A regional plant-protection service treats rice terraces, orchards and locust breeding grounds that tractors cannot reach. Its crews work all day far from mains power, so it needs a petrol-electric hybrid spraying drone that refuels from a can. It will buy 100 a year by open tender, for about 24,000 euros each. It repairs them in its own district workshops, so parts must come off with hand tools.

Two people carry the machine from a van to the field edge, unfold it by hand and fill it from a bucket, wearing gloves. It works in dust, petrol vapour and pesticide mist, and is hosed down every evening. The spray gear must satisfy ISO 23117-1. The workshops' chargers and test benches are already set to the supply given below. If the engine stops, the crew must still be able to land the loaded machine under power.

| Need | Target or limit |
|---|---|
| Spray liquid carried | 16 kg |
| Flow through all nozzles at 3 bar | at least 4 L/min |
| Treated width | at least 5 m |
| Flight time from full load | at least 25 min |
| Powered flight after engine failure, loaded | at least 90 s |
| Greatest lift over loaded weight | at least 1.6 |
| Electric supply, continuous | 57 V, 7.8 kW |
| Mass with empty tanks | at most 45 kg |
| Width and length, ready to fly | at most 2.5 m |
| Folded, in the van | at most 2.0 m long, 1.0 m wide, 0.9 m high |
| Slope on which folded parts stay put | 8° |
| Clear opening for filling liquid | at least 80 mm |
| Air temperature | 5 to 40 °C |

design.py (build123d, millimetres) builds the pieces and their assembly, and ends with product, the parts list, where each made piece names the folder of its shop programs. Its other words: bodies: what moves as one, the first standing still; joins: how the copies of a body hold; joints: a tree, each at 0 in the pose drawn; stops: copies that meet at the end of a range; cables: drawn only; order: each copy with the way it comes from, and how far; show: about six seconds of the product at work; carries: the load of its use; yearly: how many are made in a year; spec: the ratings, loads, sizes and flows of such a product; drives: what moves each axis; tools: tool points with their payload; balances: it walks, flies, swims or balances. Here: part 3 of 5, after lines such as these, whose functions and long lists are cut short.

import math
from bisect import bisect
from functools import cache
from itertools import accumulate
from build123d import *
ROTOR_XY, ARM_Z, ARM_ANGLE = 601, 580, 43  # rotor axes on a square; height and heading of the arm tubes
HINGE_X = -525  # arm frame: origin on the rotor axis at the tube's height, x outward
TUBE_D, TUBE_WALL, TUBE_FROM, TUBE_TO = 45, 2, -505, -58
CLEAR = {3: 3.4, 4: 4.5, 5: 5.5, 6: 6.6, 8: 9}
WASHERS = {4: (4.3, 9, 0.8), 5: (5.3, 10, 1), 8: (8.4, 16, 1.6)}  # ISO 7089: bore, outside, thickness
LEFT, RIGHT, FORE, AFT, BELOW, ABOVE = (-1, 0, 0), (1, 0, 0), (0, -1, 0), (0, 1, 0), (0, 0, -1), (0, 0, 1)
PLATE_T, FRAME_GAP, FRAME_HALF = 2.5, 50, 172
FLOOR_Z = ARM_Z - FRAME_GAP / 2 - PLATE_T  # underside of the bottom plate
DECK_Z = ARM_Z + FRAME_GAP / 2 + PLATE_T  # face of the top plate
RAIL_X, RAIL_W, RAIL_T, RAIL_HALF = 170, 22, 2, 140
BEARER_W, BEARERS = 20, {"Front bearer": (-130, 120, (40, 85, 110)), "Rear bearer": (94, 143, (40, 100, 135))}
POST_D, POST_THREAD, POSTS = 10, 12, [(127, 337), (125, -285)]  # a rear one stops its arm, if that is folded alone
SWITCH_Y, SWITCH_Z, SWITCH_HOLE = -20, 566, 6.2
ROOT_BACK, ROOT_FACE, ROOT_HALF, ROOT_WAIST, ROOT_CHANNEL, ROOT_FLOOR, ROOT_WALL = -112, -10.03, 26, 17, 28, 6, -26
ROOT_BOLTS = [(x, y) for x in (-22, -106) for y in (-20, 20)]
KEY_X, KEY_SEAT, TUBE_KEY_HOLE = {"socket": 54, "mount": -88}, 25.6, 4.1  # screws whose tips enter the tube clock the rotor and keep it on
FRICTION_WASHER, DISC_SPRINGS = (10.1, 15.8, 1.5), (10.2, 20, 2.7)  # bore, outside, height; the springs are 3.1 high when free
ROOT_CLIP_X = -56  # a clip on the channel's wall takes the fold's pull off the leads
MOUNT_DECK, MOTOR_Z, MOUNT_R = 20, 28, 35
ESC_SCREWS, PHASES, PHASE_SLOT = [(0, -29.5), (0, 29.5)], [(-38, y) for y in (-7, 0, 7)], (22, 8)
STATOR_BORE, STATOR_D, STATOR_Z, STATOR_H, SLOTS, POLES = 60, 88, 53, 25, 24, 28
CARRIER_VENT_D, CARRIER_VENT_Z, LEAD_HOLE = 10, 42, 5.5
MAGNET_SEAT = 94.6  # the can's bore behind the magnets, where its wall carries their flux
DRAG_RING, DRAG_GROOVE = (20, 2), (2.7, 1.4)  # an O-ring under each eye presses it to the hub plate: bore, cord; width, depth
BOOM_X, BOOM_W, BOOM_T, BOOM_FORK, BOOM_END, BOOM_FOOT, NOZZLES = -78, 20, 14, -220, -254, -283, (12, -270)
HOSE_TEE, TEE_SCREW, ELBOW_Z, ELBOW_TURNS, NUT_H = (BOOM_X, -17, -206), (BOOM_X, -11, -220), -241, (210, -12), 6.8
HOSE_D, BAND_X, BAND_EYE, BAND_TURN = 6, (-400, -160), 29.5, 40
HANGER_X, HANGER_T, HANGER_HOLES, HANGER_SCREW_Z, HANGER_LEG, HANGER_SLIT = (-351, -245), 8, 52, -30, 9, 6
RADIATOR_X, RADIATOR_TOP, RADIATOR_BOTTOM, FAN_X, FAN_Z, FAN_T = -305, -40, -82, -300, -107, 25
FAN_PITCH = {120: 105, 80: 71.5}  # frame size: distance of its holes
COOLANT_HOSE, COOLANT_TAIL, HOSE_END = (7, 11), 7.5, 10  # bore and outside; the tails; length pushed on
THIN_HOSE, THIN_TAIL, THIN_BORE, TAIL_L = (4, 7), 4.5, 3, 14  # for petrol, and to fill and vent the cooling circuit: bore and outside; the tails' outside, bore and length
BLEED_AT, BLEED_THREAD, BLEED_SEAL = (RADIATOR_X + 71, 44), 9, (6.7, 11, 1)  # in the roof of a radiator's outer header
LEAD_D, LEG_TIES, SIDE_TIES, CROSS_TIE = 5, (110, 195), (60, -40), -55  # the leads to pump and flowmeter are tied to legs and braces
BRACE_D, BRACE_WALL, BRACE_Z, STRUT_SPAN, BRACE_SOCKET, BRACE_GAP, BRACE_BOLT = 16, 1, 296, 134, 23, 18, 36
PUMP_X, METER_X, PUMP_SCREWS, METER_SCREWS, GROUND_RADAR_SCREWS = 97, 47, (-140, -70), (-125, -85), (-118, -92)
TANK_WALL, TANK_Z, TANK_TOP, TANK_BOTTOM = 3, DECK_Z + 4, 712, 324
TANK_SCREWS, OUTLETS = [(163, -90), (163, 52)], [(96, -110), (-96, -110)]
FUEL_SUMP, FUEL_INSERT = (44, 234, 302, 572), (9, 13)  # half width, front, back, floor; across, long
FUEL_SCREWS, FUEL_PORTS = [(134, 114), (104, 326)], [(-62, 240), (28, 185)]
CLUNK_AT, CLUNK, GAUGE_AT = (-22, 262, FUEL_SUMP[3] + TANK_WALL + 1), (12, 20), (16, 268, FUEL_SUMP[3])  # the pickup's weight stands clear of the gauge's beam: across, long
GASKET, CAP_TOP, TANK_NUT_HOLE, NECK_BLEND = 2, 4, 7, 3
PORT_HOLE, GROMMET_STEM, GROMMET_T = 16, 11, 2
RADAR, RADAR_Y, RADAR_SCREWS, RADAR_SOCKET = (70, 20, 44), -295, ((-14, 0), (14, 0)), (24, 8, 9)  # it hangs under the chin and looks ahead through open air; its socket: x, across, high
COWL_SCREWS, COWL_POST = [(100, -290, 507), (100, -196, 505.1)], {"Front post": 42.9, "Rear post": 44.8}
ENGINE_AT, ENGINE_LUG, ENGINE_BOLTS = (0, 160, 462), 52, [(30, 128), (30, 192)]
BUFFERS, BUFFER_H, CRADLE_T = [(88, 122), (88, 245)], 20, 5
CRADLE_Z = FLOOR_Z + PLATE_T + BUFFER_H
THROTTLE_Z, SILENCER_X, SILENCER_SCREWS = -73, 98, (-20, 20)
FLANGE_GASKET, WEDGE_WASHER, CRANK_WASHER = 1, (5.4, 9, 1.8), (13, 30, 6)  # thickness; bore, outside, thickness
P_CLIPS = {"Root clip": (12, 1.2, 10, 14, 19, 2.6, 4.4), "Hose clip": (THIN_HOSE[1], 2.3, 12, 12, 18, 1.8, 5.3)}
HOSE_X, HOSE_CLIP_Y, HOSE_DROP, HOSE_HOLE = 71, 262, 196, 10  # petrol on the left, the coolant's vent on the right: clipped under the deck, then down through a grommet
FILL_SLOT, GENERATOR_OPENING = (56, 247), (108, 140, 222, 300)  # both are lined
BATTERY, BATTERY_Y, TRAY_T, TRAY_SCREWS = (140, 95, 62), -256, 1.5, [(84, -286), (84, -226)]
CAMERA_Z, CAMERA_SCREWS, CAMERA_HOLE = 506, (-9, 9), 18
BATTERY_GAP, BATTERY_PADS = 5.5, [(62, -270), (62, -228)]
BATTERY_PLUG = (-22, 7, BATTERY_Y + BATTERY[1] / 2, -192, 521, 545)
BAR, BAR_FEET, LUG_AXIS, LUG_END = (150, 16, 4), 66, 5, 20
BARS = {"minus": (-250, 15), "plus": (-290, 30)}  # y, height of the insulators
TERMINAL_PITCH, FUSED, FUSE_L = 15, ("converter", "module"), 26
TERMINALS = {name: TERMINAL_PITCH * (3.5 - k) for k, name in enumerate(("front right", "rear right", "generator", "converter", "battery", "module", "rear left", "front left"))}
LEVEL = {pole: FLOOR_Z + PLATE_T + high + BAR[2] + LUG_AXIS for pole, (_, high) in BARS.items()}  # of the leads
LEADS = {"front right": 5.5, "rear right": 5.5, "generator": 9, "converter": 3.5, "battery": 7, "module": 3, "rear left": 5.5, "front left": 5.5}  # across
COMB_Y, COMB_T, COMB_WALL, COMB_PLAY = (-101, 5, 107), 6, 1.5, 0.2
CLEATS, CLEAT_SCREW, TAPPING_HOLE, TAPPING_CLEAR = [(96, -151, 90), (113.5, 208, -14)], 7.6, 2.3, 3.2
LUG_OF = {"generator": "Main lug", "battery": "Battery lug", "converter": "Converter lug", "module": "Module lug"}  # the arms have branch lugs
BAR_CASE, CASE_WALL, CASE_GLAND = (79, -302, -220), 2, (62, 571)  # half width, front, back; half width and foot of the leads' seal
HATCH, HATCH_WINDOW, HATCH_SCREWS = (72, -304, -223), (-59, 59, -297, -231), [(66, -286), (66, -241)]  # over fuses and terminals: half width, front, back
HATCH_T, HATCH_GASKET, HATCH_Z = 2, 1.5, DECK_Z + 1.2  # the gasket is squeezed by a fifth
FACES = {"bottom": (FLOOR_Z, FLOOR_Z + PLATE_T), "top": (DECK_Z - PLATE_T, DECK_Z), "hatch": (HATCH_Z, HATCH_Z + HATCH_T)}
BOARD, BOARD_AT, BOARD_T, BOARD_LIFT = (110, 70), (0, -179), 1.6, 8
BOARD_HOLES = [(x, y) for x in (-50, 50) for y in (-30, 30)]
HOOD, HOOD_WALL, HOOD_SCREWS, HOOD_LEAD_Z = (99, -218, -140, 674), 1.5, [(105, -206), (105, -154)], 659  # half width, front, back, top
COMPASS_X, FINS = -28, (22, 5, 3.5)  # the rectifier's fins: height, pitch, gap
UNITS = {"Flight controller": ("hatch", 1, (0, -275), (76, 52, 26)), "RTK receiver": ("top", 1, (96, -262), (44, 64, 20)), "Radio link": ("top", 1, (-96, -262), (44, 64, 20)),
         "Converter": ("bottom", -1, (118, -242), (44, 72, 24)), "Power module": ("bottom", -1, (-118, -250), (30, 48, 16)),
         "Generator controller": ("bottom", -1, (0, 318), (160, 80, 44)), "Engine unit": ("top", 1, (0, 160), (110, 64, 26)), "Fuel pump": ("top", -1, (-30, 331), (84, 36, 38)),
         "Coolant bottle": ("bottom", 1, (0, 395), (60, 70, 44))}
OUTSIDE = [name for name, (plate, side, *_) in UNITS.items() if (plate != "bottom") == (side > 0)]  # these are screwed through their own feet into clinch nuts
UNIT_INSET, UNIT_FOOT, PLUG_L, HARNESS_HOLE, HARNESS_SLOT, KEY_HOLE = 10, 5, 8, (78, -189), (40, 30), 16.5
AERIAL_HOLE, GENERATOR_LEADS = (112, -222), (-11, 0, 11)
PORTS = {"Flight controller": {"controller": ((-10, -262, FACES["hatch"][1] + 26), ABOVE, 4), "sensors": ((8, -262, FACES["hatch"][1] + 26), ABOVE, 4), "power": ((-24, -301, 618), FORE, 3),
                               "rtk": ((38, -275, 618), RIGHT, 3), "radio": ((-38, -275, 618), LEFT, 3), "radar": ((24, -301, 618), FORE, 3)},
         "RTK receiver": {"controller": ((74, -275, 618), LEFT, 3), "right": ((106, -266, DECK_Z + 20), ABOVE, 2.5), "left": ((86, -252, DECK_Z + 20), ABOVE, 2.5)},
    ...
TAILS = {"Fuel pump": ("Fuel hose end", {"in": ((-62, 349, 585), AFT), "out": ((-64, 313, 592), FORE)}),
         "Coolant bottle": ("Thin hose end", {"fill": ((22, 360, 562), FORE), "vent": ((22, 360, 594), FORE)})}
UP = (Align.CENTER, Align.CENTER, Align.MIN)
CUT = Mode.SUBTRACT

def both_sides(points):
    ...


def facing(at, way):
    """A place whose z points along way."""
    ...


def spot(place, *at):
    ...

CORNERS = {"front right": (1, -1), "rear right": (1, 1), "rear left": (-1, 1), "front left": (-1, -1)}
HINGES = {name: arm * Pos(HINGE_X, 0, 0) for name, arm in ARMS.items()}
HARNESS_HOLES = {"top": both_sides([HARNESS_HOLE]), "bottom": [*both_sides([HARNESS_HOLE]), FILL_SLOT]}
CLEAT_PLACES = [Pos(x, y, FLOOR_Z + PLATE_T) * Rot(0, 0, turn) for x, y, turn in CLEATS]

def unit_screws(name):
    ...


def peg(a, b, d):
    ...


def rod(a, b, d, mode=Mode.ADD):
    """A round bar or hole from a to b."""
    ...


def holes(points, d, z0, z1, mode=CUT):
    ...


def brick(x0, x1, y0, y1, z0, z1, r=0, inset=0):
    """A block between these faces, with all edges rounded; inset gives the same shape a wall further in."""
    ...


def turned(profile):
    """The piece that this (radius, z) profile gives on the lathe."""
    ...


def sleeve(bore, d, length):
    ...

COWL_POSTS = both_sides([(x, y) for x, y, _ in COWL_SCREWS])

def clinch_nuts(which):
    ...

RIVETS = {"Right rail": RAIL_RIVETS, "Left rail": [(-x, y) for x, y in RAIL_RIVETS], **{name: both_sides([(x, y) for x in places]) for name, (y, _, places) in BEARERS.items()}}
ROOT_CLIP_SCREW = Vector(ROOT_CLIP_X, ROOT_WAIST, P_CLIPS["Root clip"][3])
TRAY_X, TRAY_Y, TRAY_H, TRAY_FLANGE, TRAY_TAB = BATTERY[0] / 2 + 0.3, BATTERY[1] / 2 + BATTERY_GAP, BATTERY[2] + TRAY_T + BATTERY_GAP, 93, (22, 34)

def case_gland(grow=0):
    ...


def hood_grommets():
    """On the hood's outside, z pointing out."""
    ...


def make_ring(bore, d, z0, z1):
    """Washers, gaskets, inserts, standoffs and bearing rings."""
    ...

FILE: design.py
@cache
def make_disc_springs():
    """Two, rim to rim, as fitted."""
    (bore, d, high), t = DISC_SPRINGS, 1.1
    return turned([(bore / 2, 0), (d / 2, high / 2 - t), (d / 2, high / 2 + t), (bore / 2, high), (bore / 2, high - t), (d / 2 - 0.4, high / 2), (bore / 2, t)])


@cache
def make_set_screw():
    with BuildPart() as screw:
        add(turned([(0, -5), (1.5, -5), (2, -4.5), (2, 0), (0, 0)]))
        with BuildSketch():
            RegularPolygon(1, 6, major_radius=False)
        extrude(amount=-2, mode=CUT)
    return screw.part


@cache
def make_drag_ring():
    with BuildPart() as ring:
        Torus(sum(DRAG_RING) / 2, DRAG_RING[1] / 2)
    return ring.part


@cache
def make_p_clip(name):
    """As screwed shut: it lies on z = 0, its bore runs along y, and its legs point to +x."""
    bore, wall, wide, screw, end, legs, hole = P_CLIPS[name]
    with BuildPart() as clip:
        with BuildSketch(Plane.XZ):
            Rectangle(end, legs, align=(Align.MIN, Align.MIN))
            with Locations((0, bore / 2 + wall)):
                Circle(bore / 2 + wall)
                Circle(bore / 2, mode=CUT)
        extrude(amount=wide / 2, both=True)
        fillet(clip.edges().filter_by(Axis.Z).group_by(Axis.X)[-1], 0.4 * wide)
        holes([(screw, 0)], hole, 0, legs)
    return clip.part


def clip_axis(name):
    """How far its bore stands off the face."""
    return P_CLIPS[name][0] / 2 + P_CLIPS[name][1]


@cache
def make_fuel_insert():
    """Blind, with a flange that stands on its seat."""
    r, long = FUEL_INSERT[0] / 2, FUEL_INSERT[1]
    return turned([(2.5, -1), (5.5, -1), (5.5, 0), (r, 0), (r, long), (0, long), (0, long - 1.5), (2.5, long - 1.5)])


@cache
def make_case_gland():
    with BuildPart() as gland:
        add(case_gland())
        add([peg((x, BAR_CASE[2] - 5, z), (x, BAR_CASE[2] + 1, z), LEADS[name]) for name, x in TERMINALS.items() for z in LEVEL.values()], mode=CUT)
    return gland.part


@cache
def make_lock_pin():
    # Its two locking balls, which spring out under the root, are not drawn
    return turned([(0, -59.6), (3.5, -59.6), (4.97, -58), (4.97, 0), (7, 0), (7, 2.5), (4.03, 2.5), (4.03, 18), (0, 18)])


@cache
def make_lock_handle():
    with BuildPart() as handle:
        add(turned([(0, 2.5), (9.5, 2.5), (11, 4), (11, 22), (9.5, 24), (4, 24), (4, 28), (0, 28)]))
        add(brick(-4, 30, -4, 4, 15, 22, 2))
        holes([(0, 0)], 8, 2.5, 18.5)
    return handle.part


@cache
def make_tank_nut():
    """A closed rivet nut with a seal under its head, as set in a tank's wall."""
    return turned([(2.5, -1), (5.5, -1), (5.5, 0), (3.5, 0), (3.5, TANK_WALL), (4.7, TANK_WALL), (4.7, TANK_WALL + 1.2), (3.5, TANK_WALL + 2), (3.5, 15), (0, 15), (0, 13), (2.5, 13)])


@cache
def make_edge_grommet(length, width, r=0):
    """Lines a slot, or an opening with corners of r; z = 0 is the plate's underside."""
    wall = 1.5
    with BuildPart() as grommet:
        for grow, z0, z1, mode in ((0, 0, PLATE_T, Mode.ADD), (wall, -wall, 0, Mode.ADD), (wall, PLATE_T, PLATE_T + wall, Mode.ADD), (-wall, -wall, PLATE_T + wall, CUT)):
            with BuildSketch(Plane.XY.offset(z0)):
                if r:
                    RectangleRounded(width + 2 * grow, length + 2 * grow, r + grow)
                else:
                    SlotOverall(length + 2 * grow, width + 2 * grow, rotation=90)
            extrude(amount=z1 - z0, mode=mode)
    return grommet.part


@cache
def make_hose_grommet():
    """z = 0 is the plate's face."""
    bore, r = THIN_HOSE[1] / 2, HOSE_HOLE / 2
    return turned([(bore, -PLATE_T - 2), (r - 0.4, -PLATE_T - 2), (r + 0.6, -PLATE_T), (r + 0.2, -PLATE_T), (r + 0.2, 0), (r + 2, 0), (r + 2, 1.5), (bore, 1.5)])


@cache
def make_cable_tie(tube):
    """Drawn tight round a tube and the lead that lies on its +x side."""
    r, lead, strap = tube / 2, LEAD_D / 2 + 0.1, 1
    lean = math.acos((r - lead) / (r + lead))
    with BuildPart() as tie:
        for grow, mode in ((strap, Mode.ADD), (0, CUT)):
            side = [(x + (size + grow) * math.cos(lean), (size + grow) * math.sin(lean)) for x, size in ((r + lead, lead), (0, r))]
            with BuildSketch():
                Circle(r + grow)
                with Locations((r + lead, 0)):
                    Circle(lead + grow)
                Polygon(*side, *((x, -y) for x, y in reversed(side)), align=None)
            extrude(amount=1.8, both=True, mode=mode)
        add(brick(-r - 5, -r - 0.3, -3, 3, -3, 3))
    return tie.part


@cache
def make_lead_clip():
    with BuildPart() as clip:
        add([brick(-9, 9, -5, 5, 0, 1), brick(-3.5, 3.5, -3, 3, 0.5, 6.5, 1)])
        rod((0, -3, 3.2), (0, 3, 3.2), 4.2, CUT)
    return clip.part


@cache
def make_hose_clamp(d):
    """As pinched to this bore, round a hose on its tail."""
    with BuildPart() as clamp:
        add([make_ring(d, d + 1.2, -3, 3), brick(d / 2 + 0.1, d / 2 + 3.5, -2.5, 2.5, -3, 3)])
    return clamp.part


@cache
def make_stop_switch():
    return turned([(0, -14), (6, -14), (6, -RAIL_T), (3, -RAIL_T), (3, 5), (1.4, 5), (1.6, 14), (0, 14.7)])

# ================================================================ bought units on the arms
@cache
def make_arm_tube():
    with BuildPart() as tube:
        add(sleeve(TUBE_D - 2 * TUBE_WALL, TUBE_D, TUBE_TO - TUBE_FROM))
        for x in (HINGE_X + KEY_X["socket"], KEY_X["mount"]):  # drilled in one jig
            rod((-TUBE_D, 0, x - TUBE_FROM), (TUBE_D, 0, x - TUBE_FROM), TUBE_KEY_HOLE, CUT)
    return tube.part


@cache
def make_stator_core():
    with BuildPart() as core:
        with BuildSketch(Plane.XY.offset(STATOR_Z)):
            Circle(STATOR_D / 2)
            with PolarLocations(0, SLOTS):
                Polygon((34, -2.2), (42.2, -3.3), (42.2, -1), (45, -1), (45, 1), (42.2, 1), (42.2, 3.3), (34, 2.2), align=None, mode=CUT)
            Circle(STATOR_BORE / 2, mode=CUT)
        extrude(amount=STATOR_H)
    return core.part


@cache
def make_stator_winding():
    with BuildPart() as winding:
        with BuildSketch(Plane.XY.offset(STATOR_Z - 4)):
            with PolarLocations(0, SLOTS):
                Polygon((34.2, -2.1), (42, -3.1), (42, 3.1), (34.2, 2.1), align=None)
        extrude(amount=STATOR_H + 8)
        add([make_ring(68, 84.4, STATOR_Z - 5, STATOR_Z), make_ring(68, 84.4, STATOR_Z + STATOR_H, STATOR_Z + STATOR_H + 5)])
    return winding.part


@cache
def make_lead_grommet():
    return turned([(2.05, -4), (LEAD_HOLE / 2 + 0.1, -4), (LEAD_HOLE / 2 + 0.1, 0), (3.1, 0), (3.1, 1), (2.05, 1)])


@cache
def make_magnet_ring():
    with BuildPart() as ring:
        add(make_ring(STATOR_D + 1.2, MAGNET_SEAT - 0.1, STATOR_Z, STATOR_Z + STATOR_H))
        with Locations((0, 0, STATOR_Z)), PolarLocations(STATOR_D / 2 + 1, POLES):
            Box(4, 1.6, STATOR_H, align=UP, mode=CUT)
    return ring.part


ESC_X, ESC_LUG, ESC_FLOOR, PHASE_PLUG_Z = (-22, 38), 4, -16, -23
ESC_PLUGS = {"minus": (-14, -4, 8.5), "plus": (14, 2, 8.5), "signal": (-11, 10, 6.5), "lamp": (14, -11, 6)}  # y, z, across


@cache
def make_motor_controller():
    """Hangs under the motor deck, which cools it. Its screw-locked plugs stand in the open bay at the tube's end, reached with the pod shell off"""
    x0, x1 = ESC_X
    with BuildPart() as case:
        add([brick(x0, x1, -20, 20, ESC_FLOOR, MOUNT_DECK, 2), brick(-6, 6, -35, 35, MOUNT_DECK - ESC_LUG, MOUNT_DECK)])
        add([brick(2, x1 - 4, y - 1, y + 1, ESC_FLOOR - 10, ESC_FLOOR + 1) for y in range(-15, 16, 5)])
        add([brick(x0 + 8, -2, -13, 13, PHASE_PLUG_Z - 7, ESC_FLOOR + 1), brick(x0 - 2, x0 + 9, -11, 11, PHASE_PLUG_Z - 5, PHASE_PLUG_Z + 5, 2)])  # socket and plug of the three phases
        add([peg((x0 + 1, y, z), (x0 - PLUG_L, y, z), d) for y, z, d in ESC_PLUGS.values()])
        add([peg((x0 - 0.5, y, z), (x0 - 5.5, y, z), d + 2.5) for y, z, d in ESC_PLUGS.values()])  # their coupling nuts
        holes(ESC_SCREWS, CLEAR[4], 0, MOUNT_DECK)
    return case.part


@cache
def make_lamp_base():
    return turned([(0, -10), (6, -10), (6, 0), (19, 0), (19, 3), (0, 3)])


@cache
def make_lamp_lens():
    with BuildPart() as lens:
        add(turned([(0, 3), (18, 3), (17, 13), (11, 16), (10, 13), (0, 15)]))
        with Locations((0, 0, 3)), PolarLocations(17.5, 10):
            Box(5, 4, 9, align=UP)
    return lens.part


@cache
def make_rod_aerial():
    return turned([(0, -10), (3, -10), (3, 0), (5, 0), (5, 12), (3, 16), (2.6, 102), (0, 104)])


NOZZLE_THREAD = NUT_H + 17
ELBOW_PORT, ELBOW_STEM = (14, 0, 7), BOOM_FOOT - ELBOW_Z - NOZZLE_THREAD + 1


@cache
def make_nozzle_elbow():
    """Its stem reaches down through the boom's end."""
    with BuildPart() as elbow:
        add([peg((0, 0, ELBOW_STEM), (0, 0, 0), 8), peg((0, 0, 0), (0, 0, 4), 14), peg((0, 0, 0), (0, 0, 13), 12), peg((0, 0, ELBOW_PORT[2]), ELBOW_PORT, 10)])
        add([peg((0, 0, ELBOW_STEM), (0, 0, 10), 4.5), peg((0, 0, ELBOW_PORT[2]), ELBOW_PORT, 4)], mode=CUT)
    return elbow.part


NOZZLE_VALVE = 25


@cache
def make_nozzle_body():
    """Anti-drip body, bayonet nut and flat fan tip; z runs down."""
    with BuildPart() as body:
        add(turned([(0, NUT_H), (8.5, NUT_H), (8.5, 13), (7, 14), (7, 40), (11, 43), (11.5, 56), (8, 63), (0, 63)]))
        rod((0, 0, NOZZLE_VALVE), (9, 0, NOZZLE_VALVE), 15)
        rod((9, 0, NOZZLE_VALVE), (18, 0, NOZZLE_VALVE), 12)
        add([brick(-2, 2, -6, 6, 62, 69, 1), brick(-3, 3, -14, 14, 45, 55, 1)])
        holes([(0, 0)], 8, NUT_H, NOZZLE_THREAD)
        holes([(0, 0)], 4.5, 8, 60)
        holes([(0, 0)], 1.2, 60, 69)
    return body.part


@cache
def make_nozzle_cap():
    with BuildPart() as cap:
        add(turned([(0, 0), (15, 0), (15, 13), (13, 15), (8, 15), (7.5, 26), (0, 26)]))
        with PolarLocations(15, 8):
            Cylinder(1.6, 12, align=UP)
        holes([(0, 0)], 12, 0, 11)
    return cap.part


@cache
def make_hose_tee():
    """With a lug for one screw."""
    with BuildPart() as tee:
        add([peg((-13, 0, 0), (13, 0, 0), 10), peg((0, 0, 0), (0, 0, 20), 9), peg((0, 0, 15), (0, 0, 20), 11), brick(-5, 5, 4, 6, -19, 3)])
        add([peg((-13, 0, 0), (13, 0, 0), 4.2), peg((0, 0, 0), (0, 0, 20), 4), peg((0, 3, TEE_SCREW[2] - HOSE_TEE[2]), (0, 7, TEE_SCREW[2] - HOSE_TEE[2]), 3.2)], mode=CUT)
    return tee.part


@cache
def make_hose_band():
    with BuildPart() as band_:
        with BuildSketch():
            Circle(TUBE_D / 2 + 1.6)
            with Locations((BAND_EYE - 2, 0)):
                RectangleRounded(15, 10, 3)
            Circle(TUBE_D / 2, mode=CUT)
            with Locations((BAND_EYE, 0)):
                Circle(HOSE_D / 2 + 0.5, mode=CUT)
        extrude(amount=2.5, both=True)
    return band_.part


COOLANT_Y, COOLANT_WAY = 26, Vector(-1, 0, -1).normalized()
COOLANT_TAILS = {y: Vector(RADIATOR_X - 72, y, -87) for y in (COOLANT_Y, -COOLANT_Y)}  # their tips


@cache
def make_radiator():
    x0, x1, top = RADIATOR_X - 80, RADIATOR_X + 80, RADIATOR_TOP
    with BuildPart() as radiator:
        add([brick(x0, x1, -60, 60, top - 34, top, 3), brick(FAN_X - 60, FAN_X + 60, -58, 58, RADIATOR_BOTTOM, top - 30)])
        add(brick(HANGER_X[0] + 6, HANGER_X[1] - 6, -54, 54, top - 4, top), mode=CUT)
        add([brick(HANGER_X[0] + 6, HANGER_X[1] - 6, y - 1.5, y + 1.5, RADIATOR_BOTTOM, top) for y in range(-48, 49, 6)], mode=CUT)
        add([peg(tip, tip - COOLANT_WAY * 25, COOLANT_TAIL) for tip in COOLANT_TAILS.values()])
        holes([(x, y) for x in HANGER_X for y in (HANGER_HOLES, -HANGER_HOLES)], 4, top - 9, top)
        holes(FAN_HOLES, 4, RADIATOR_BOTTOM, RADIATOR_BOTTOM + 10)
        holes([BLEED_AT], 6, top - BLEED_THREAD, top)
    return radiator.part


def fan_holes(size):
    return [(x * FAN_PITCH[size] / 2, y * FAN_PITCH[size] / 2) for x in (1, -1) for y in (1, -1)]


FAN_HOLES, GUARD_T = [(FAN_X + x, y) for x, y in fan_holes(120)], 1.5


@cache
def make_fan_frame(size):
    r, corner = size / 2, FAN_PITCH[size] / math.sqrt(2) - 2
    with BuildPart() as frame:
        with BuildSketch():
            RectangleRounded(size, size, 4)
        extrude(amount=FAN_T)
        with Locations((0, 0, 4)):
            add(sleeve(size - 1, 1.5 * size, FAN_T - 8), mode=CUT)
        add([brick(-corner, corner, -3, 3, 0, FAN_T).rotate(Axis.Z, turn) for turn in (45, -45)])
        holes(fan_holes(size), 8, 0, FAN_T, Mode.ADD)
        holes([(0, 0)], size - 4.4, 0, FAN_T)
        add([brick(1 - r, r - 1, -2.5, 2.5, 0, 3.4), brick(-2.5, 2.5, 1 - r, r - 1, 0, 3.4), peg((0, 0, 0), (0, 0, 3.4), 0.35 * size), peg((0, 0, 0), (0, 0, 18), 8)])
        holes(fan_holes(size), 4.3, 0, FAN_T)
    return frame.part


@cache
def make_fan_guard(size):
    corner = FAN_PITCH[size] / math.sqrt(2) - 1
    with BuildPart() as guard:
        add([make_ring(d, d + 2 * GUARD_T, -GUARD_T, 0) for d in range(22, size, 15)])
        add([brick(-corner, corner, -1.5, 1.5, -GUARD_T, 0).rotate(Axis.Z, turn) for turn in (45, -45)])
        holes(fan_holes(size), 9, -GUARD_T, 0, Mode.ADD)
        holes(fan_holes(size), CLEAR[4], -GUARD_T, 0)
    return guard.part


@cache
def make_fan_rotor(size):
    with BuildPart() as rotor:
        holes([(0, 0)], 0.35 * size, 3.8, FAN_T - 1, Mode.ADD)
        with Locations((0, 0, 14)), PolarLocations(0.29 * size, 7):
            Box(0.3 * size, 0.22 * size, 1.5, rotation=(35, 0, 0))
        holes([(0, 0)], 8.1, 3.8, 18.1)
    return rotor.part


# ================================================================ bought units in the body
EXHAUST_Z, INTAKE_Z, GENERATOR_Y = -44, -50, (60, 88)
GENERATOR_SCREWS = [(26 * math.cos(math.radians(a)), 26 * math.sin(math.radians(a))) for a in (90, 210, 330)]
ENGINE_TAILS = [((129, -52, 24), FORE), ((40, -64, 0), RIGHT)]  # for the coolant: tip, way out
# A pipe across the top vents both jackets to the bottle, which feeds the pump's suction gallery: each thin tail's root, and how steeply it rises aft
ENGINE_THIN_TAILS, THIN_REACH = {"vent": ((HOSE_X, -19, 47), 15), "fill": ((FILL_SLOT[0], 30, 35), 45)}, 22
THIN_TIPS = {name: Pos(root) * Rot(rise - 90, 0, 0) * Pos(0, 0, THIN_REACH) for name, (root, rise) in ENGINE_THIN_TAILS.items()}
FUEL_DOWN = (-52, -50)  # the petrol hose runs down here, through two clips, inside the heat shield
ENGINE_CLIPS = [Plane((FUEL_DOWN[0], FUEL_DOWN[1] + clip_axis("Hose clip"), z), LEFT, FORE).location for z in (24, -24)]
CLIP_BOSSES = [[spot(at, P_CLIPS["Hose clip"][3], 0, -deep) for deep in (0, 12)] for at in ENGINE_CLIPS]  # both ends of the thread
INTAKE_SCREWS, EXHAUST_FLANGE, INTAKE_FLANGE, EXHAUST_PORT, INTAKE_PORT = [(18, -18), (-18, 18)], (20, 28), 24, 20, 26  # the flanges' half sizes
ENGINE_LUGS = [(x, y - ENGINE_AT[1]) for x, y in both_sides(ENGINE_BOLTS)]


@cache
def make_engine():
    """A water-cooled boxer twin; the crank runs along y."""
    with BuildPart() as engine:
        add([brick(40, 120, -35, 35, -38, 38, 10), brick(118, 140, -39, 39, -41, 41, 9), brick(SILENCER_X - 20, SILENCER_X + 20, -28, 28, EXHAUST_Z, -30),
             peg((139, 0, 0), (158, 0, 0), 20), peg((155, 0, 0), (168, 0, 0), 15), peg((162, 0, 0), (162, 0, -22), 10), *(peg(Vector(tip) - Vector(way) * 18, tip, COOLANT_TAIL) for tip, way in ENGINE_TAILS),
             *(brick(x, x + 3, -38, 38, -36, 41, 1) for x in range(52, 112, 12)), *(peg((139, y, z), (144, y, z), 10) for y in (-26, 26) for z in (-28, 28))])
        add([peg((30, 0, 0), (122, 0, 0), 46), peg((SILENCER_X, 0, 0), (SILENCER_X, 0, EXHAUST_Z), EXHAUST_PORT)], mode=CUT)
        holes([(SILENCER_X, y) for y in SILENCER_SCREWS], 5, EXHAUST_Z, EXHAUST_Z + 12)
        mirror(about=Plane.YZ)
        add([peg((0, -48, 0), (0, 48, 0), 88), brick(-44, 44, -42, 42, -30, 38, 5), brick(-24, 24, -24, 24, INTAKE_Z, -30), peg((0, -76, 0), (0, -47, 0), 50), peg((0, 47, 0), (0, GENERATOR_Y[0], 0), 70)])
        holes(ENGINE_LUGS, 16, 30, ENGINE_LUG, Mode.ADD)
        x, y, z = ENGINE_THIN_TAILS["vent"][0]
        add([peg((-x, y, z), (x, y, z), 7), *(peg((end, y, 30), (end, y, z + 5), 8.5) for end in (x, -x)), *(peg(ENGINE_THIN_TAILS[name][0], tip.position, THIN_TAIL) for name, tip in THIN_TIPS.items())])
        add([peg(face, floor + (0, 2, 0), 11) for face, floor in CLIP_BOSSES])
        add([peg(face, floor, 5) for face, floor in CLIP_BOSSES], mode=CUT)
        add([peg((0, -26, 0), (0, 26, 0), 70), peg((0, -60, 0), (0, 61, 0), 20.06), peg((-50, 0, 0), (50, 0, 0), 46), peg((0, 0, 0), (0, 0, INTAKE_Z), INTAKE_PORT), *(peg((x, 46, z), (x, 61, z), 5) for x, z in GENERATOR_SCREWS)], mode=CUT)
        holes(ENGINE_LUGS, 6, ENGINE_LUG - 14, ENGINE_LUG)
        holes(INTAKE_SCREWS, 4, INTAKE_Z, INTAKE_Z + 10)
    return engine.part


SHROUD_R, TERMINAL_AT = 66.5, (38, 56)  # the phase leads leave upward from this y and z
CRANK_KEY, CRANK_END, BELL_FACE = (-2.5, 2.5, 76, 96, 7, 12), 124, 102
TAPER_FROM, TAPER_TO, TAPER_D, TAPER = 72, 100, 20, 1 / 10  # the nut draws the bell onto it, and the key only times it


def crank_taper(end):
    return Solid.make_cone(TAPER_D / 2, (TAPER_D - TAPER * (end - TAPER_FROM)) / 2, end - TAPER_FROM, Plane((0, TAPER_FROM, 0), z_dir=AFT))


@cache
def make_crankshaft():
    with BuildPart() as crank:
        add([peg((0, -58, 0), (0, -12, 0), 20), peg((0, 12, 0), (0, TAPER_FROM, 0), TAPER_D), crank_taper(TAPER_TO), peg((0, TAPER_TO, 0), (0, CRANK_END, 0), 12),
             peg((0, -25.9, 0), (0, -16, 0), 64), peg((0, 16, 0), (0, 25.9, 0), 64), peg((0, -2, 0), (0, 2, 0), 64), peg((19, -17, 0), (19, 0, 0), 16), peg((-19, 0, 0), (-19, 17, 0), 16)])
        add(brick(*CRANK_KEY))  # the maker's parallel key
    return crank.part


@cache
def make_generator_stator():
    y0, y1 = GENERATOR_Y
    with BuildPart() as stator:
        with BuildSketch(Plane.XZ.offset(-y0)):
            Circle(54)
            with PolarLocations(50, 18):
                Rectangle(16, 3, mode=CUT)
            Circle(18, mode=CUT)
            with Locations(GENERATOR_SCREWS):
                Circle(CLEAR[5] / 2, mode=CUT)
        extrude(amount=y0 - y1)
        add(Rot(-90, 0, 0) * turned([(36, y0 - 7), (SHROUD_R, y0 - 7), (SHROUD_R, 103), (SHROUD_R - 1.5, 103), (SHROUD_R - 1.5, y0 - 5), (38, y0 - 5), (38, y0 + 1), (36, y0 + 1)]))  # the fixed shroud round the bell
        add(brick(-17, 17, TERMINAL_AT[0] - 6, y0 - 6, 46, TERMINAL_AT[1]))  # terminal block
    return stator.part


@cache
def make_generator_rotor():
    with BuildPart() as bell:
        rod((0, 58, 0), (0, BELL_FACE, 0), 126)
        rod((0, 58, 0), (0, 96, 0), 110, CUT)
        rod((0, TAPER_FROM, 0), (0, 97, 0), 32)
        add([crank_taper(BELL_FACE), brick(-2.52, 2.52, 70, 103, 0, CRANK_KEY[5] + 0.3), *(peg((44, 95, 0), (44, 103, 0), 10).rotate(Axis.Y, turn) for turn in range(0, 360, 20))], mode=CUT)
    return bell.part


@cache
def make_silencer():
    x, y = EXHAUST_FLANGE
    with BuildPart() as silencer:
        add([brick(-x, x, -y, y, -5, 0), peg((0, 0, -1), (0, 0, -24), 26), brick(-29, 29, -72, 62, -70, -16, 22), peg((0, 56, -46), (0, 92, -62), 20)])
        add([peg((0, 0, 0), (0, 0, -46), 20), peg((0, -10, -46), (0, 10, -46), 30), peg((0, 56, -46), (0, 92, -62), 18)], mode=CUT)
        holes([(0, y) for y in SILENCER_SCREWS], CLEAR[5], -5, 0)
        holes([(0, y) for y in SILENCER_SCREWS], 11, -75, -5)
    return silencer.part


@cache
def make_flange_gasket(half_x, half_y, port, screws, d):
    with BuildPart() as gasket:
        with BuildSketch():
            RectangleRounded(2 * half_x, 2 * half_y, 2)
            Circle(port / 2 + 0.5, mode=CUT)
        extrude(amount=-FLANGE_GASKET)
        holes(screws, CLEAR[d], -FLANGE_GASKET, 0)
    return gasket.part


FLAP_Z, INJECTOR_Z = THROTTLE_Z - INTAKE_Z + FLANGE_GASKET, -33
INJECTOR = Plane((0, 0, INJECTOR_Z), ABOVE, (*FUEL_DOWN, 0)).location * Pos(0, 0, 30 + TAIL_L)  # the tip of its barbed tail, which points to the hose


@cache
def make_throttle_body():
    with BuildPart() as body:
        add([brick(-INTAKE_FLANGE, INTAKE_FLANGE, -INTAKE_FLANGE, INTAKE_FLANGE, -5, 0), peg((0, 0, 0), (0, 0, -50), 36), brick(-10, 10, -56, -16, FLAP_Z - 14, FLAP_Z + 14, 2),
             peg((0, 0, INJECTOR_Z), spot(INJECTOR, 0, 0, -TAIL_L), 12), peg((0, 0, INJECTOR_Z), INJECTOR.position, THIN_TAIL)])
        add([peg((0, 0, 0), (0, 0, -50), 26), peg((0, -30, FLAP_Z), (0, 17, FLAP_Z), 5.06)], mode=CUT)
        holes(INTAKE_SCREWS, CLEAR[4], -5, 0)
    return body.part


@cache
def make_throttle_flap():
    with BuildPart() as flap:
        add([peg((0, -29.9, FLAP_Z), (0, 16.9, FLAP_Z), 5), peg((0, 0, FLAP_Z - 0.6), (0, 0, FLAP_Z + 0.6), 25.6)])
    return flap.part


@cache
def make_air_filter():
    return turned([(18, -40), (21, -40), (21, -50), (32, -52), (32, -80), (28, -84), (0, -84), (0, -78), (24, -78), (24, -56), (15, -54), (15, -50), (18, -50)])


PUMP_Y, PUMP_AXIS, PUMP_PORTS = sum(PUMP_SCREWS) / 2, 30, [(-12, 38), (12, 38), (0, 16)]


@cache
def make_pump():
    with BuildPart() as pump:
        add([brick(-20, 20, -45, 45, 0, 10), peg((0, -58, PUMP_AXIS), (0, 15, PUMP_AXIS), 52), brick(-28, 28, 10, 58, 4, 58, 7), *(peg((x, 57, z), (x, 70, z), 10) for x, z in PUMP_PORTS)])
        add([peg((0, -58, PUMP_AXIS), (0, 30, PUMP_AXIS), 8.06), peg((0, -44, PUMP_AXIS), (0, 0, PUMP_AXIS), 27), peg((0, 18, PUMP_AXIS), (0, 32, PUMP_AXIS), 28)], mode=CUT)
        holes([(0, y - PUMP_Y) for y in PUMP_SCREWS], 4, 0, 9)
    return pump.part


@cache
def make_pump_shaft():
    with BuildPart() as shaft:
        add([peg((0, -57, PUMP_AXIS), (0, 22, PUMP_AXIS), 8), peg((0, -43.9, PUMP_AXIS), (0, -0.1, PUMP_AXIS), 26), peg((2, 20, PUMP_AXIS), (2, 30, PUMP_AXIS), 20)])
    return shaft.part


METER_Y, METER_OUTLETS = sum(METER_SCREWS) / 2, (-27, -9, 9, 27)


@cache
def make_flowmeter():
    with BuildPart() as meter:
        add([brick(-11, 11, -34, 34, 0, 30, 3), peg((0, 33, 16), (0, 46, 16), 10), *(peg((0, y, 29), (0, y, 38), 9) for y in METER_OUTLETS)])
        holes([(0, y - METER_Y) for y in METER_SCREWS], 4, 0, 9)
    return meter.part


@cache
def make_box(length, width, high, screws, d=4):
    """A boxed unit standing on z = 0, with screw holes in its foot; a long one is finned."""
    with BuildPart() as box:
        with BuildSketch():
            RectangleRounded(length, width, 4)
        extrude(amount=high)
        chamfer(box.edges().group_by(Axis.Z)[-1], 1.5)
        if 100 < length < 150:
            add([brick(x - 1.5, x + 1.5, -width, width, high - 7, high) for x in range(12 - length // 2, length // 2 - 8, 7)], mode=CUT)
        holes(screws, d, 0, 9)
    return box.part


def unit_feet(name):
    return tuple((x - UNITS[name][2][0], y - UNITS[name][2][1]) for x, y in unit_screws(name))


def unit_place(name):
    on, side, middle, _ = UNITS[name]
    return Pos(*middle, FACES[on][1]) if side > 0 else Pos(*middle, FACES[on][0]) * Rot(180, 0, 0)


def tail_tips(name):
    """The tips of a unit's tails; z points out along the hose."""
    return {tail: Plane(Vector(root) + Vector(way) * TAIL_L, (root[0], 0, 0), way).location for tail, (root, way) in TAILS[name][1].items()} if name in TAILS else {}


@cache
def make_unit(name):
    with BuildPart() as unit:
        add(make_box(*UNITS[name][3], unit_feet(name)))
        if name in OUTSIDE:
            holes(unit_feet(name), CLEAR[4], 0, UNIT_FOOT)
            holes(unit_feet(name), 9, UNIT_FOOT, UNITS[name][3][2])
        stubs = [peg(Vector(at) - way, Vector(way) * PLUG_L + at, d + 3) for at, way, d in PORTS.get(name, {}).values()]
        stubs += [peg(tip.position, spot(tip, 0, 0, -TAIL_L - 1), THIN_TAIL) for tip in tail_tips(name).values()]
        add([unit_place(name).inverse() * stub for stub in stubs])
    return unit.part


@cache
def make_rectifier():
    """Its fan stands on the middle of the fins, and the air leaves at both ends."""
    name, (deep, pitch, gap) = "Generator controller", FINS
    length, _, high = UNITS[name][3]
    with BuildPart() as unit:
        add(make_unit(name))
        add([brick(-length, length, (k + 0.5) * pitch - gap / 2, (k + 0.5) * pitch + gap / 2, high - deep, high) for k in range(-6, 6)], mode=CUT)
        holes(fan_holes(80), 4, high - 10, high)
    return unit.part


@cache
def make_coolant_bottle():
    """The pressure cap stands clear behind the fuel tank, at the circuit's highest point."""
    high = UNITS["Coolant bottle"][3][2]
    with BuildPart() as bottle:
        add(make_unit("Coolant bottle"))
        add(Pos(0, 20, high) * turned([(0, 0), (10, 0), (10, 4), (14, 4), (14, 14), (13, 15), (0, 15)]))
    return bottle.part


@cache
def make_obstacle_radar():
    """Its socket reaches up through the chin."""
    x, d, high = RADAR_SOCKET
    with BuildPart() as radar:
        add([make_box(*RADAR, RADAR_SCREWS), peg((x, 0, 1), (x, 0, -high), d)])
    return radar.part


@cache
def make_compass():
    """Hangs by its clip under a brace tube, which runs along x."""
    with BuildPart() as case:
        add([peg((-6, 0, 0), (6, 0, 0), BRACE_D + 4), brick(-14, 14, -7, 7, -22, -9, 2)])
        rod((-6, 0, 0), (6, 0, 0), BRACE_D, CUT)
    return case.part


@cache
def make_fuel_gauge():
    return turned([(0, -12), (13, -12), (15, -10), (15, 0), (0, 0)])


RADAR_FEET = tuple((0, y - sum(GROUND_RADAR_SCREWS) / 2) for y in GROUND_RADAR_SCREWS)


@cache
def make_battery():
    with BuildPart() as pack:
        add(brick(-BATTERY[0] / 2, BATTERY[0] / 2, -BATTERY[1] / 2, BATTERY[1] / 2, 0, BATTERY[2], 4))
        add([Pos(0, -BATTERY_Y, TRAY_H - TRAY_T - FLOOR_Z) * pin for pin in plug_pins(13)], mode=CUT)
    return pack.part


def plug_pins(length):
    x0, x1, face, _, z0, z1 = BATTERY_PLUG
    return [peg((x, face, (z0 + z1) / 2), (x, face - length, (z0 + z1) / 2), 8) for x in (x0 + 7, x1 - 7)]


@cache
def make_battery_plug():
    with BuildPart() as plug_:
        add([brick(*BATTERY_PLUG, 1.5), *plug_pins(12)])
    return plug_.part


@cache
def make_camera():
    with BuildPart() as camera:
        add(make_box(28, 26, 22, tuple((x, 0) for x in CAMERA_SCREWS), 3))
        holes([(0, 0)], 15, 21, 37, Mode.ADD)
    return camera.part


@cache
def make_antenna():
    return turned([(0, -8), (3, -8), (3, 0), (12, 0), (12, 35), (10, 37), (0, 37)])


@cache
def make_insulator(pole):
    high = BARS[pole][1]
    with BuildPart() as insulator:
        Cylinder(7.5, high, align=UP)
        holes([(0, 0)], 5, 0, 7)
        holes([(0, 0)], 5, high - 7, high)
    return insulator.part


@cache
def make_cable_lug(d, fuse=0):
    with BuildPart() as lug:
        add([peg((0, 0, 0), (0, 0, 1.5), 11), brick(-3, 3, 0, 12, 0, 1.5), brick(-3, 3, 8, 12, 0, LUG_AXIS), peg((0, 9, LUG_AXIS), (0, LUG_END + fuse, LUG_AXIS), d)])
        holes([(0, 0)], 5.3, 0, 2)
    return lug.part


@cache
def make_battery_pad():
    return brick(-7, 7, -12, 12, 0, BATTERY_GAP + 0.5)


@cache
def make_buffer_plate():
    """The bonded plate of a rubber mount, with its threaded boss."""
    return turned([(3, 0), (12.5, 0), (12.5, 2), (5, 2), (5, 7), (0, 7), (0, 6), (3, 6)])


@cache
def make_buffer_rubber():
    return turned([(0, 7), (5, 7), (5, 2), (12.5, 2), (12.5, BUFFER_H - 2), (5, BUFFER_H - 2), (5, BUFFER_H - 7), (0, BUFFER_H - 7)])


@cache
def make_tank_grommet():
    """A top-hat seal, squeezed between the wall's hole and the stem in it; z = 0 is the wall's outside."""
    bore, outside = (GROMMET_STEM - 0.4) / 2, (PORT_HOLE + 0.4) / 2
    return turned([(bore, -6), (outside - 0.4, -6), (outside + 0.5, -CAP_TOP), (outside, -CAP_TOP), (outside, 0), (11, 0), (11, GROMMET_T), (bore, GROMMET_T)])


STEM_BARB = [(GROMMET_STEM / 2 - 0.5, -8), (GROMMET_STEM / 2 + 0.5, -6), (GROMMET_STEM / 2, -6)]  # snaps out behind the grommet


@cache
def make_tank_elbow(reach, arm=18):
    with BuildPart() as elbow:
        add([turned([(0, -8), *STEM_BARB, (GROMMET_STEM / 2, 3), (0, 3)]), peg((0, 0, GROMMET_T), (0, 0, 3.5), 19), peg((0, 0, 3), (0, 0, reach + 6), 13), peg((0, 0, reach), (0, arm, reach), 10)])
        add([peg((0, 0, -8), (0, 0, reach + 3), 6), peg((0, 0, reach), (0, arm, reach), 5)], mode=CUT)
    return elbow.part


DIP_END, FUEL_ELBOW = -8 - TAIL_L, (9, 8)  # the elbow's arm: height, length
SUCTION_TIP = Plane((0, FUEL_ELBOW[1] + TAIL_L, FUEL_ELBOW[0]), RIGHT, AFT).location


@cache
def make_fuel_elbow():
    """Its stem ends in a tail for the pickup hose, and its arm in one for the hose to the pump."""
    with BuildPart() as elbow:
        add([make_tank_elbow(*FUEL_ELBOW), make_ring(THIN_BORE, 8, -8, -6), make_ring(THIN_BORE, THIN_TAIL, DIP_END, -8)])
        add([SUCTION_TIP * make_ring(THIN_BORE, 8, -TAIL_L - 2, -TAIL_L), SUCTION_TIP * make_ring(THIN_BORE, THIN_TAIL, -TAIL_L, 0)])
    return elbow.part


CLUNK_TIP = Vector(CLUNK_AT) + (0, 0, CLUNK[1] + TAIL_L)
DIP_TIP = Vector(*FUEL_PORTS[0], TANK_TOP + DIP_END)


@cache
def make_pickup_hose():
    with BuildPart() as hose:
        with BuildLine() as path:
            FilletPolyline([tip + (0, 0, z) for tip, ends in ((DIP_TIP, (HOSE_END, -12)), (CLUNK_TIP, (12, -HOSE_END))) for z in ends], radius=25)
        with BuildSketch(Plane(DIP_TIP + (0, 0, HOSE_END))):
            Circle(THIN_HOSE[1] / 2)
            Circle(THIN_HOSE[0] / 2, mode=CUT)
        sweep(path=path.wire())
    return hose.part


@cache
def make_clunk():
    """It draws through its side, so it cannot suck shut on the floor."""
    d, long = CLUNK
    with BuildPart() as clunk:
        add(turned([(0, 0), (d / 2 - 1, 0), (d / 2, 1), (d / 2, long), (THIN_TAIL / 2, long), (THIN_TAIL / 2, long + TAIL_L), (0, long + TAIL_L)]))
        add([peg((0, 0, 2), (0, 0, long + TAIL_L), THIN_BORE), peg((-d, 0, 5), (d, 0, 5), 4), peg((0, -d, 10), (0, d, 10), 4)], mode=CUT)
    return clunk.part


@cache
def make_level_probe():
    """Reaches down into the left sump; z = 0 is the top of its cap."""
    with BuildPart() as probe:
        add(turned([(0, -380), (4, -380), (4, -8), *STEM_BARB, (GROMMET_STEM / 2, GROMMET_T), (13, GROMMET_T), (13, 5), (9, 6), (9, 18), (0, 18)]))
        rod((0, 0, 11), (0, -18, 11), 9)
    return probe.part


# ================================================================ where each copy goes, in the order of assembly
PLACES, BODIES, JOINS, JOINTS, STOPS, DRIVES = {}, {"frame": []}, [], [], [], []
FLIP = Rot(180, 0, 0)
SWITCH = facing((-RAIL_X, SWITCH_Y, SWITCH_Z), LEFT)
TEE_SIDE = {name: sx * sy for name, (sx, sy) in CORNERS.items()}  # the booms' hoses lie on the side that faces the body's flank
ELBOWS = {name: [Pos(x, 0, ELBOW_Z) * Rot(0, 0, side * turn) for x, turn in zip(NOZZLES, ELBOW_TURNS)] for name, side in TEE_SIDE.items()}
ALONG_X = Rot(0, 90, 0)  # turns a piece's z along the arm


def place(body, piece, at):
    PLACES.setdefault(piece, []).append(at)
    BODIES.setdefault(body, []).append(name := f"{piece}-{len(PLACES[piece])}")
    return name


def toward(at, way):
    return [round(v, 6) for v in spot(at, *way) - at.position]


def put(steps, body, piece, places, way=(0, 0, 1), travel=40, **more):
    """Places copies of a piece and brings them in from way, given in the piece's own axes."""
    names = [place(body, piece, at) for at in (places if isinstance(places, list) else [places])]
    for name, at in zip(names, PLACES[piece][-len(names):]):
        if name != names[0] and steps[-1]["from"] == toward(at, way):
            steps[-1]["put"].append(name)
        else:
            steps.append({"put": [name], "from": toward(at, way), "travel": travel, **more})
    return names if isinstance(places, list) else names[0]


def put_unit(steps, parts, way=(0, 0, 1), travel=60):
    """The parts of one bought unit, (body, piece, place), in one step."""
    names = [place(*part) for part in parts]
    steps.append({"put": names, "from": toward(parts[0][2], way), "travel": travel})
    return names


def put_group(steps, name, group, **how):
    steps += [{"group": name, "steps": group}, {"put": [f"@{name}"], **how}]


def join(names, other, how):
    JOINS.extend([name, other, how] for name in ([names] if isinstance(names, str) else names))


def hinge(name, on, moves, at, axis=(0, 0, 1), **more):
    JOINTS.append({"name": name, "type": "hinge", "on": on, "moves": moves, "at": list(at.position), "axis": toward(at, axis), **more})


def stop(joint, at, *between):
    STOPS.append({"joint": joint, "at": at, "between": list(between)})


def over(points, z, base=Location(), down=False):
    """Places at these points on the level z; down turns them over."""
    return [base * Pos(x, y, z) * (FLIP if down else Location()) for x, y in points]


def washered(steps, body, d, places):
    """Lays washers on these places, and gives the places on top of them."""
    put(steps, body, f"Washer M{d}", places, travel=10)
    return [at * Pos(0, 0, WASHERS[d][2]) for at in places]


def bolt(steps, body, screw, d, places, grip, washers=False):
    """Screws with lock nuts behind the grip."""
    backs = [at * Pos(0, 0, -grip) * FLIP for at in places]
    put(steps, body, screw, washered(steps, body, d, places) if washers else places, travel=grip + 14)
    put(steps, body, f"Lock nut M{d}", washered(steps, body, d, backs) if washers else backs, travel=12)


def dress_plate(steps, plate, which):
    """Clinch nuts on the side that faces the other plate, and the harness grommets."""
    top = which == "top"
    nuts = over(clinch_nuts(which), FACES[which][not top], down=top)
    join(put(steps, "frame", "Clinch nut M4", nuts, travel=10), plate, "press")
    put(steps, "frame", "Edge grommet", over(HARNESS_HOLES[which], FACES[which][0]), travel=10, in_place="threaded")  # a strip, pushed on along the edge


def fit_units(steps, plate):
    for name in (name for name, unit in UNITS.items() if unit[0] == plate):
        at, outside = unit_place(name), name in OUTSIDE
        unit = put(steps, "frame", name, at)
        put(steps, "frame", "Unit screw", over(unit_feet(name), UNIT_FOOT if outside else -PLATE_T, at, down=not outside), travel=45 if outside else 12)
        for tip in tail_tips(name).values():
            clamp_hose(steps, "frame", unit, tip, TAILS[name][0])


def set_rivets(steps, z):
    for member, points in RIVETS.items():
        join(put(steps, "frame", "Rivet", over(points, z, down=z < ARM_Z), travel=12), f"{member}-1", "stake")


def fit_fan(steps, body, name, prefix, size, at, **rating):
    """at: the face that carries the guard."""
    parts = put_unit(steps, [(body, f"{prefix} frame", at), (name, f"{prefix} rotor", at)], BELOW)
    put(steps, body, f"{prefix} guard", at, way=BELOW, travel=10)
    put(steps, body, "Fan screw", over(fan_holes(size), -GUARD_T, at, down=True), travel=45)
    hinge(name, body, name, at)
    DRIVES.append({"joint": name, "by": parts, **rating})


def clamp_hose(steps, body, tail, tip, end="Hose end"):
    """Pushes a hose onto a tail, whose tip's z points out, and pinches its clamp."""
    hose = put(steps, body, end, tip, travel=15)
    clamp = put(steps, body, "Hose clamp" if end == "Hose end" else "Thin hose clamp", tip * Pos(0, 0, -HOSE_END / 2), travel=15)
    JOINS.extend([[hose, tail, "press"], [clamp, hose, "clamp"]])


def clip_hose(steps, places):
    """Gives the places of the clips' screw holes, on top of their legs."""
    *_, screw, _, legs, _ = P_CLIPS["Hose clip"]
    put(steps, "frame", "Hose clip", places, travel=20)
    return [at * Pos(screw, 0, legs) for at in places]

def fit_hatch(steps):
    """It slides out forward, under the plugs beside it."""
    group = []
    put(steps, "frame", "Hatch gasket", Pos(0, 0, HATCH_Z - HATCH_GASKET), travel=30)
    hatch = put(group, "frame", "Hatch", Pos(0, 0, HATCH_Z))
    join(put(group, "frame", "Clinch nut M4", over(clinch_nuts("hatch"), HATCH_Z, down=True), travel=10), hatch, "press")
    fit_units(group, "hatch")
    put_group(steps, "hatch", group, path=[[0, 0, 3.4], [0, -100, 0]])
    put(steps, "frame", "Hatch screw", over(both_sides(HATCH_SCREWS), HATCH_Z + HATCH_T), travel=20)


def build_frame(steps):
    floor = FLOOR_Z + PLATE_T
    plate = put(steps, "frame", "Bottom plate", Pos(0, 0, FLOOR_Z))
    dress_plate(steps, plate, "bottom")
    x0, x1, y0, y1 = GENERATOR_OPENING
    put(steps, "frame", "Edge strip", Pos((x0 + x1) / 2, (y0 + y1) / 2, FLOOR_Z), travel=10, in_place="threaded")
    join(put(steps, "frame", "Hose grommet", over(both_sides([(HOSE_X, HOSE_DROP)]), floor), travel=10), plate, "press")
    for name, side in (("Right rail", 1), ("Left rail", -1)):
        group = []
        channel = put(group, "frame", name, Pos(side * RAIL_X, 0, ARM_Z))
        join(put(group, "frame", "Rail sleeve", over([(side * x, y) for x, y in TANK_SCREWS], floor), way=BELOW, travel=55), channel, "press")
        put_group(steps, name.lower(), group, **{"from": [0, 0, 1], "travel": 40})
    for name, (y, _, _) in BEARERS.items():
        put(steps, "frame", name, Pos(0, y, ARM_Z), travel=60)
    steps.append({"put": [place("frame", "Stop switch", SWITCH)], "path": [[45, 0, 0], [0, 0, 70]]})
    put(steps, "frame", "Switch nut", SWITCH, travel=20)
    set_rivets(steps, FLOOR_Z)
    for side in (1, -1):
        put(steps, "frame", "Lead comb", [Pos(side * (RAIL_X - RAIL_T), y, ARM_Z) * Rot(0, 0, 90 - 90 * side) for y in COMB_Y], way=LEFT, travel=30)
        put(steps, "frame", "Comb screw", [facing((side * RAIL_X, y, ARM_Z), (side, 0, 0)) for y in COMB_Y], travel=15)
    put(steps, "frame", "Lead cleat", CLEAT_PLACES)
    put(steps, "frame", "Comb screw", [at * Pos(CLEAT_SCREW, 0, -PLATE_T) * FLIP for at in CLEAT_PLACES], travel=15)
    put(steps, "frame", "Frame post", over(both_sides(POSTS), floor))
    put(steps, "frame", "Post screw", over(both_sides(POSTS), FLOOR_Z, down=True), travel=15)
    for name, (x, y, _) in zip(COWL_POST, COWL_SCREWS):
        put(steps, "frame", name, over(both_sides([(x, y)]), FLOOR_Z, down=True))
    put(steps, "frame", "Post screw", over(COWL_POSTS, floor), travel=15)
    fit_units(steps, "bottom")
    _, _, middle, size = UNITS["Generator controller"]
    fit_fan(steps, "frame", "rectifier fan", "Small fan", 80, Pos(*middle, FLOOR_Z - size[2] - FAN_T), rated=0.006, peak=0.008, speed=36000)
    for pole, (y, high) in BARS.items():
        feet, face = both_sides([(BAR_FEET, y)]), floor + high + BAR[2]
        put(steps, "frame", f"{pole.title()} insulator", over(feet, floor))
        put(steps, "frame", "Insulator screw", over(feet, FLOOR_Z, down=True), travel=12)
        group = []
        bar = put(group, "frame", "Bus bar", Pos(0, y, floor + high))
        join(put(group, "frame", "Clinch nut M5", over([(x, y) for x in TERMINALS.values()], floor + high, down=True), travel=10), bar, "press")
        put_group(steps, f"{pole} bar", group, **{"from": [0, 0, 1], "travel": 40})
        put(steps, "frame", "Bar screw", over(feet, face), travel=15)
        for name, x in TERMINALS.items():
            put(steps, "frame", "Fused lug" if pole == "plus" and name in FUSED else LUG_OF.get(name, "Branch lug"), Pos(x, y, face), travel=15)
        put(steps, "frame", "Terminal screw", over([(x, y) for x in TERMINALS.values()], face + 1.5), travel=15)
    case = put(steps, "frame", "Bar case", Location(), travel=60)
    join([put(steps, "frame", "Case gland", Location()), put(steps, "frame", "Case seal", Location(), travel=10), plate], case, "glue")  # the case is bedded in sealant
    for x, y in both_sides(BUFFERS):
        put_unit(steps, [("frame", "Mount plate", Pos(x, y, floor)), ("frame", "Mount rubber", Pos(x, y, floor)), ("frame", "Mount plate", Pos(x, y, CRADLE_Z) * FLIP)])
    put(steps, "frame", "Mount screw", over(both_sides(BUFFERS), FLOOR_Z, down=True), travel=12)
    put(steps, "frame", "Engine cradle", Pos(0, 0, CRADLE_Z))
    put(steps, "frame", "Cradle screw", over(both_sides(BUFFERS), CRADLE_Z + CRADLE_T), travel=15)
    build_engine(steps)
    put(steps, "frame", "Arm root", list(HINGES.values()), travel=60)
    put(steps, "frame", "Root screw", [at for h in HINGES.values() for at in over(ROOT_BOLTS, FLOOR_Z - ARM_Z, h, down=True)], travel=20)
    put(steps, "frame", "Root clip", [h * Plane((ROOT_CLIP_X, ROOT_CHANNEL / 2, 0), ABOVE, FORE).location for h in HINGES.values()], way=RIGHT)
    screws = [h * facing(ROOT_CLIP_SCREW, AFT) for h in HINGES.values()]
    put(steps, "frame", "Root clip screw", screws, travel=18)
    put(steps, "frame", "Lock nut M4", washered(steps, "frame", 4, [at * Pos(0, 0, ROOT_CHANNEL / 2 - ROOT_WAIST - P_CLIPS["Root clip"][5]) * FLIP for at in screws]), travel=10)
    deck = []
    plate = put(deck, "frame", "Top plate", Pos(0, 0, DECK_Z - PLATE_T))
    board = Pos(*BOARD_AT, DECK_Z - PLATE_T)
    join(put(deck, "frame", "Standoff", over(BOARD_HOLES, 0, board), way=(0, 0, -1), travel=15), plate, "press")
    dress_plate(deck, plate, "top")
    join(put(deck, "frame", "Lead grommet", over(both_sides([AERIAL_HOLE]), DECK_Z), travel=10), plate, "press")
    put(deck, "frame", "Main board", board * Pos(0, 0, BOARD_LIFT))
    put(deck, "frame", "Board screw", over(BOARD_HOLES, BOARD_LIFT + BOARD_T, board), travel=10)
    fit_units(deck, "top")
    nuts = clip_hose(deck, [Plane((side * HOSE_X, HOSE_CLIP_Y, DECK_Z - PLATE_T), (-side, 0, 0), BELOW).location for side in (1, -1)])
    put(deck, "frame", "Clip screw", [at * Pos(0, 0, -P_CLIPS["Hose clip"][5] - PLATE_T) * FLIP for at in nuts], travel=15)
    put(deck, "frame", "Lock nut M5", nuts, travel=12)
    put_group(steps, "deck", deck, **{"from": [0, 0, 1], "travel": 60})
    set_rivets(steps, DECK_Z)
    put(steps, "frame", "Post screw", over(both_sides(POSTS), DECK_Z), travel=15)
    put(steps, "frame", "Root screw", [at for h in HINGES.values() for at in over(ROOT_BOLTS, DECK_Z - ARM_Z, h)], travel=20)
    fit_hatch(steps)
    group = []
    hood = put(group, "frame", "Board hood", Location())
    join(put(group, "frame", "Hood seal", Location(), way=BELOW, travel=10), hood, "glue")
    join(put(group, "frame", "Lead grommet", hood_grommets(), travel=10), hood, "press")
    put_group(steps, "hood", group, **{"from": [0, 0, 1], "travel": 70})
    put(steps, "frame", "Unit screw", over(both_sides(HOOD_SCREWS), DECK_Z + UNIT_FOOT), travel=75)
    tray, at = [], Pos(0, BATTERY_Y, FLOOR_Z - TRAY_H)
    put(tray, "frame", "Battery tray", at)
    put(tray, "frame", "Camera", Pos(0, BATTERY_Y - TRAY_Y - TRAY_T, CAMERA_Z) * Rot(90, 0, 0))
    put(tray, "frame", "Camera screw", [facing((x, BATTERY_Y - TRAY_Y, CAMERA_Z), (0, 1, 0)) for x in CAMERA_SCREWS], travel=10)
    for s in (1, -1):
        join(put(tray, "frame", "Battery pad", at * Rot(0, 0, 90 * s) * Pos(TRAY_Y, 0, 12) * Rot(0, -90, 0), travel=10), "Battery tray-1", "glue")
    battery = put(tray, "frame", "Battery", at * Pos(0, 0, TRAY_T), travel=70)
    join(put(tray, "frame", "Battery pad", over(both_sides(BATTERY_PADS), FLOOR_Z - BATTERY_GAP), travel=10), battery, "glue")
    put_group(steps, "battery", tray, **{"from": [0, 0, -1], "travel": 60})
    put(steps, "frame", "Tray screw", over(both_sides(TRAY_SCREWS), FLOOR_Z - TRAY_T, down=True), travel=12)
    join(put(steps, "frame", "Battery plug", Location(), way=AFT, travel=20), battery, "press")  # held by its sprung contacts, and pulled by hand
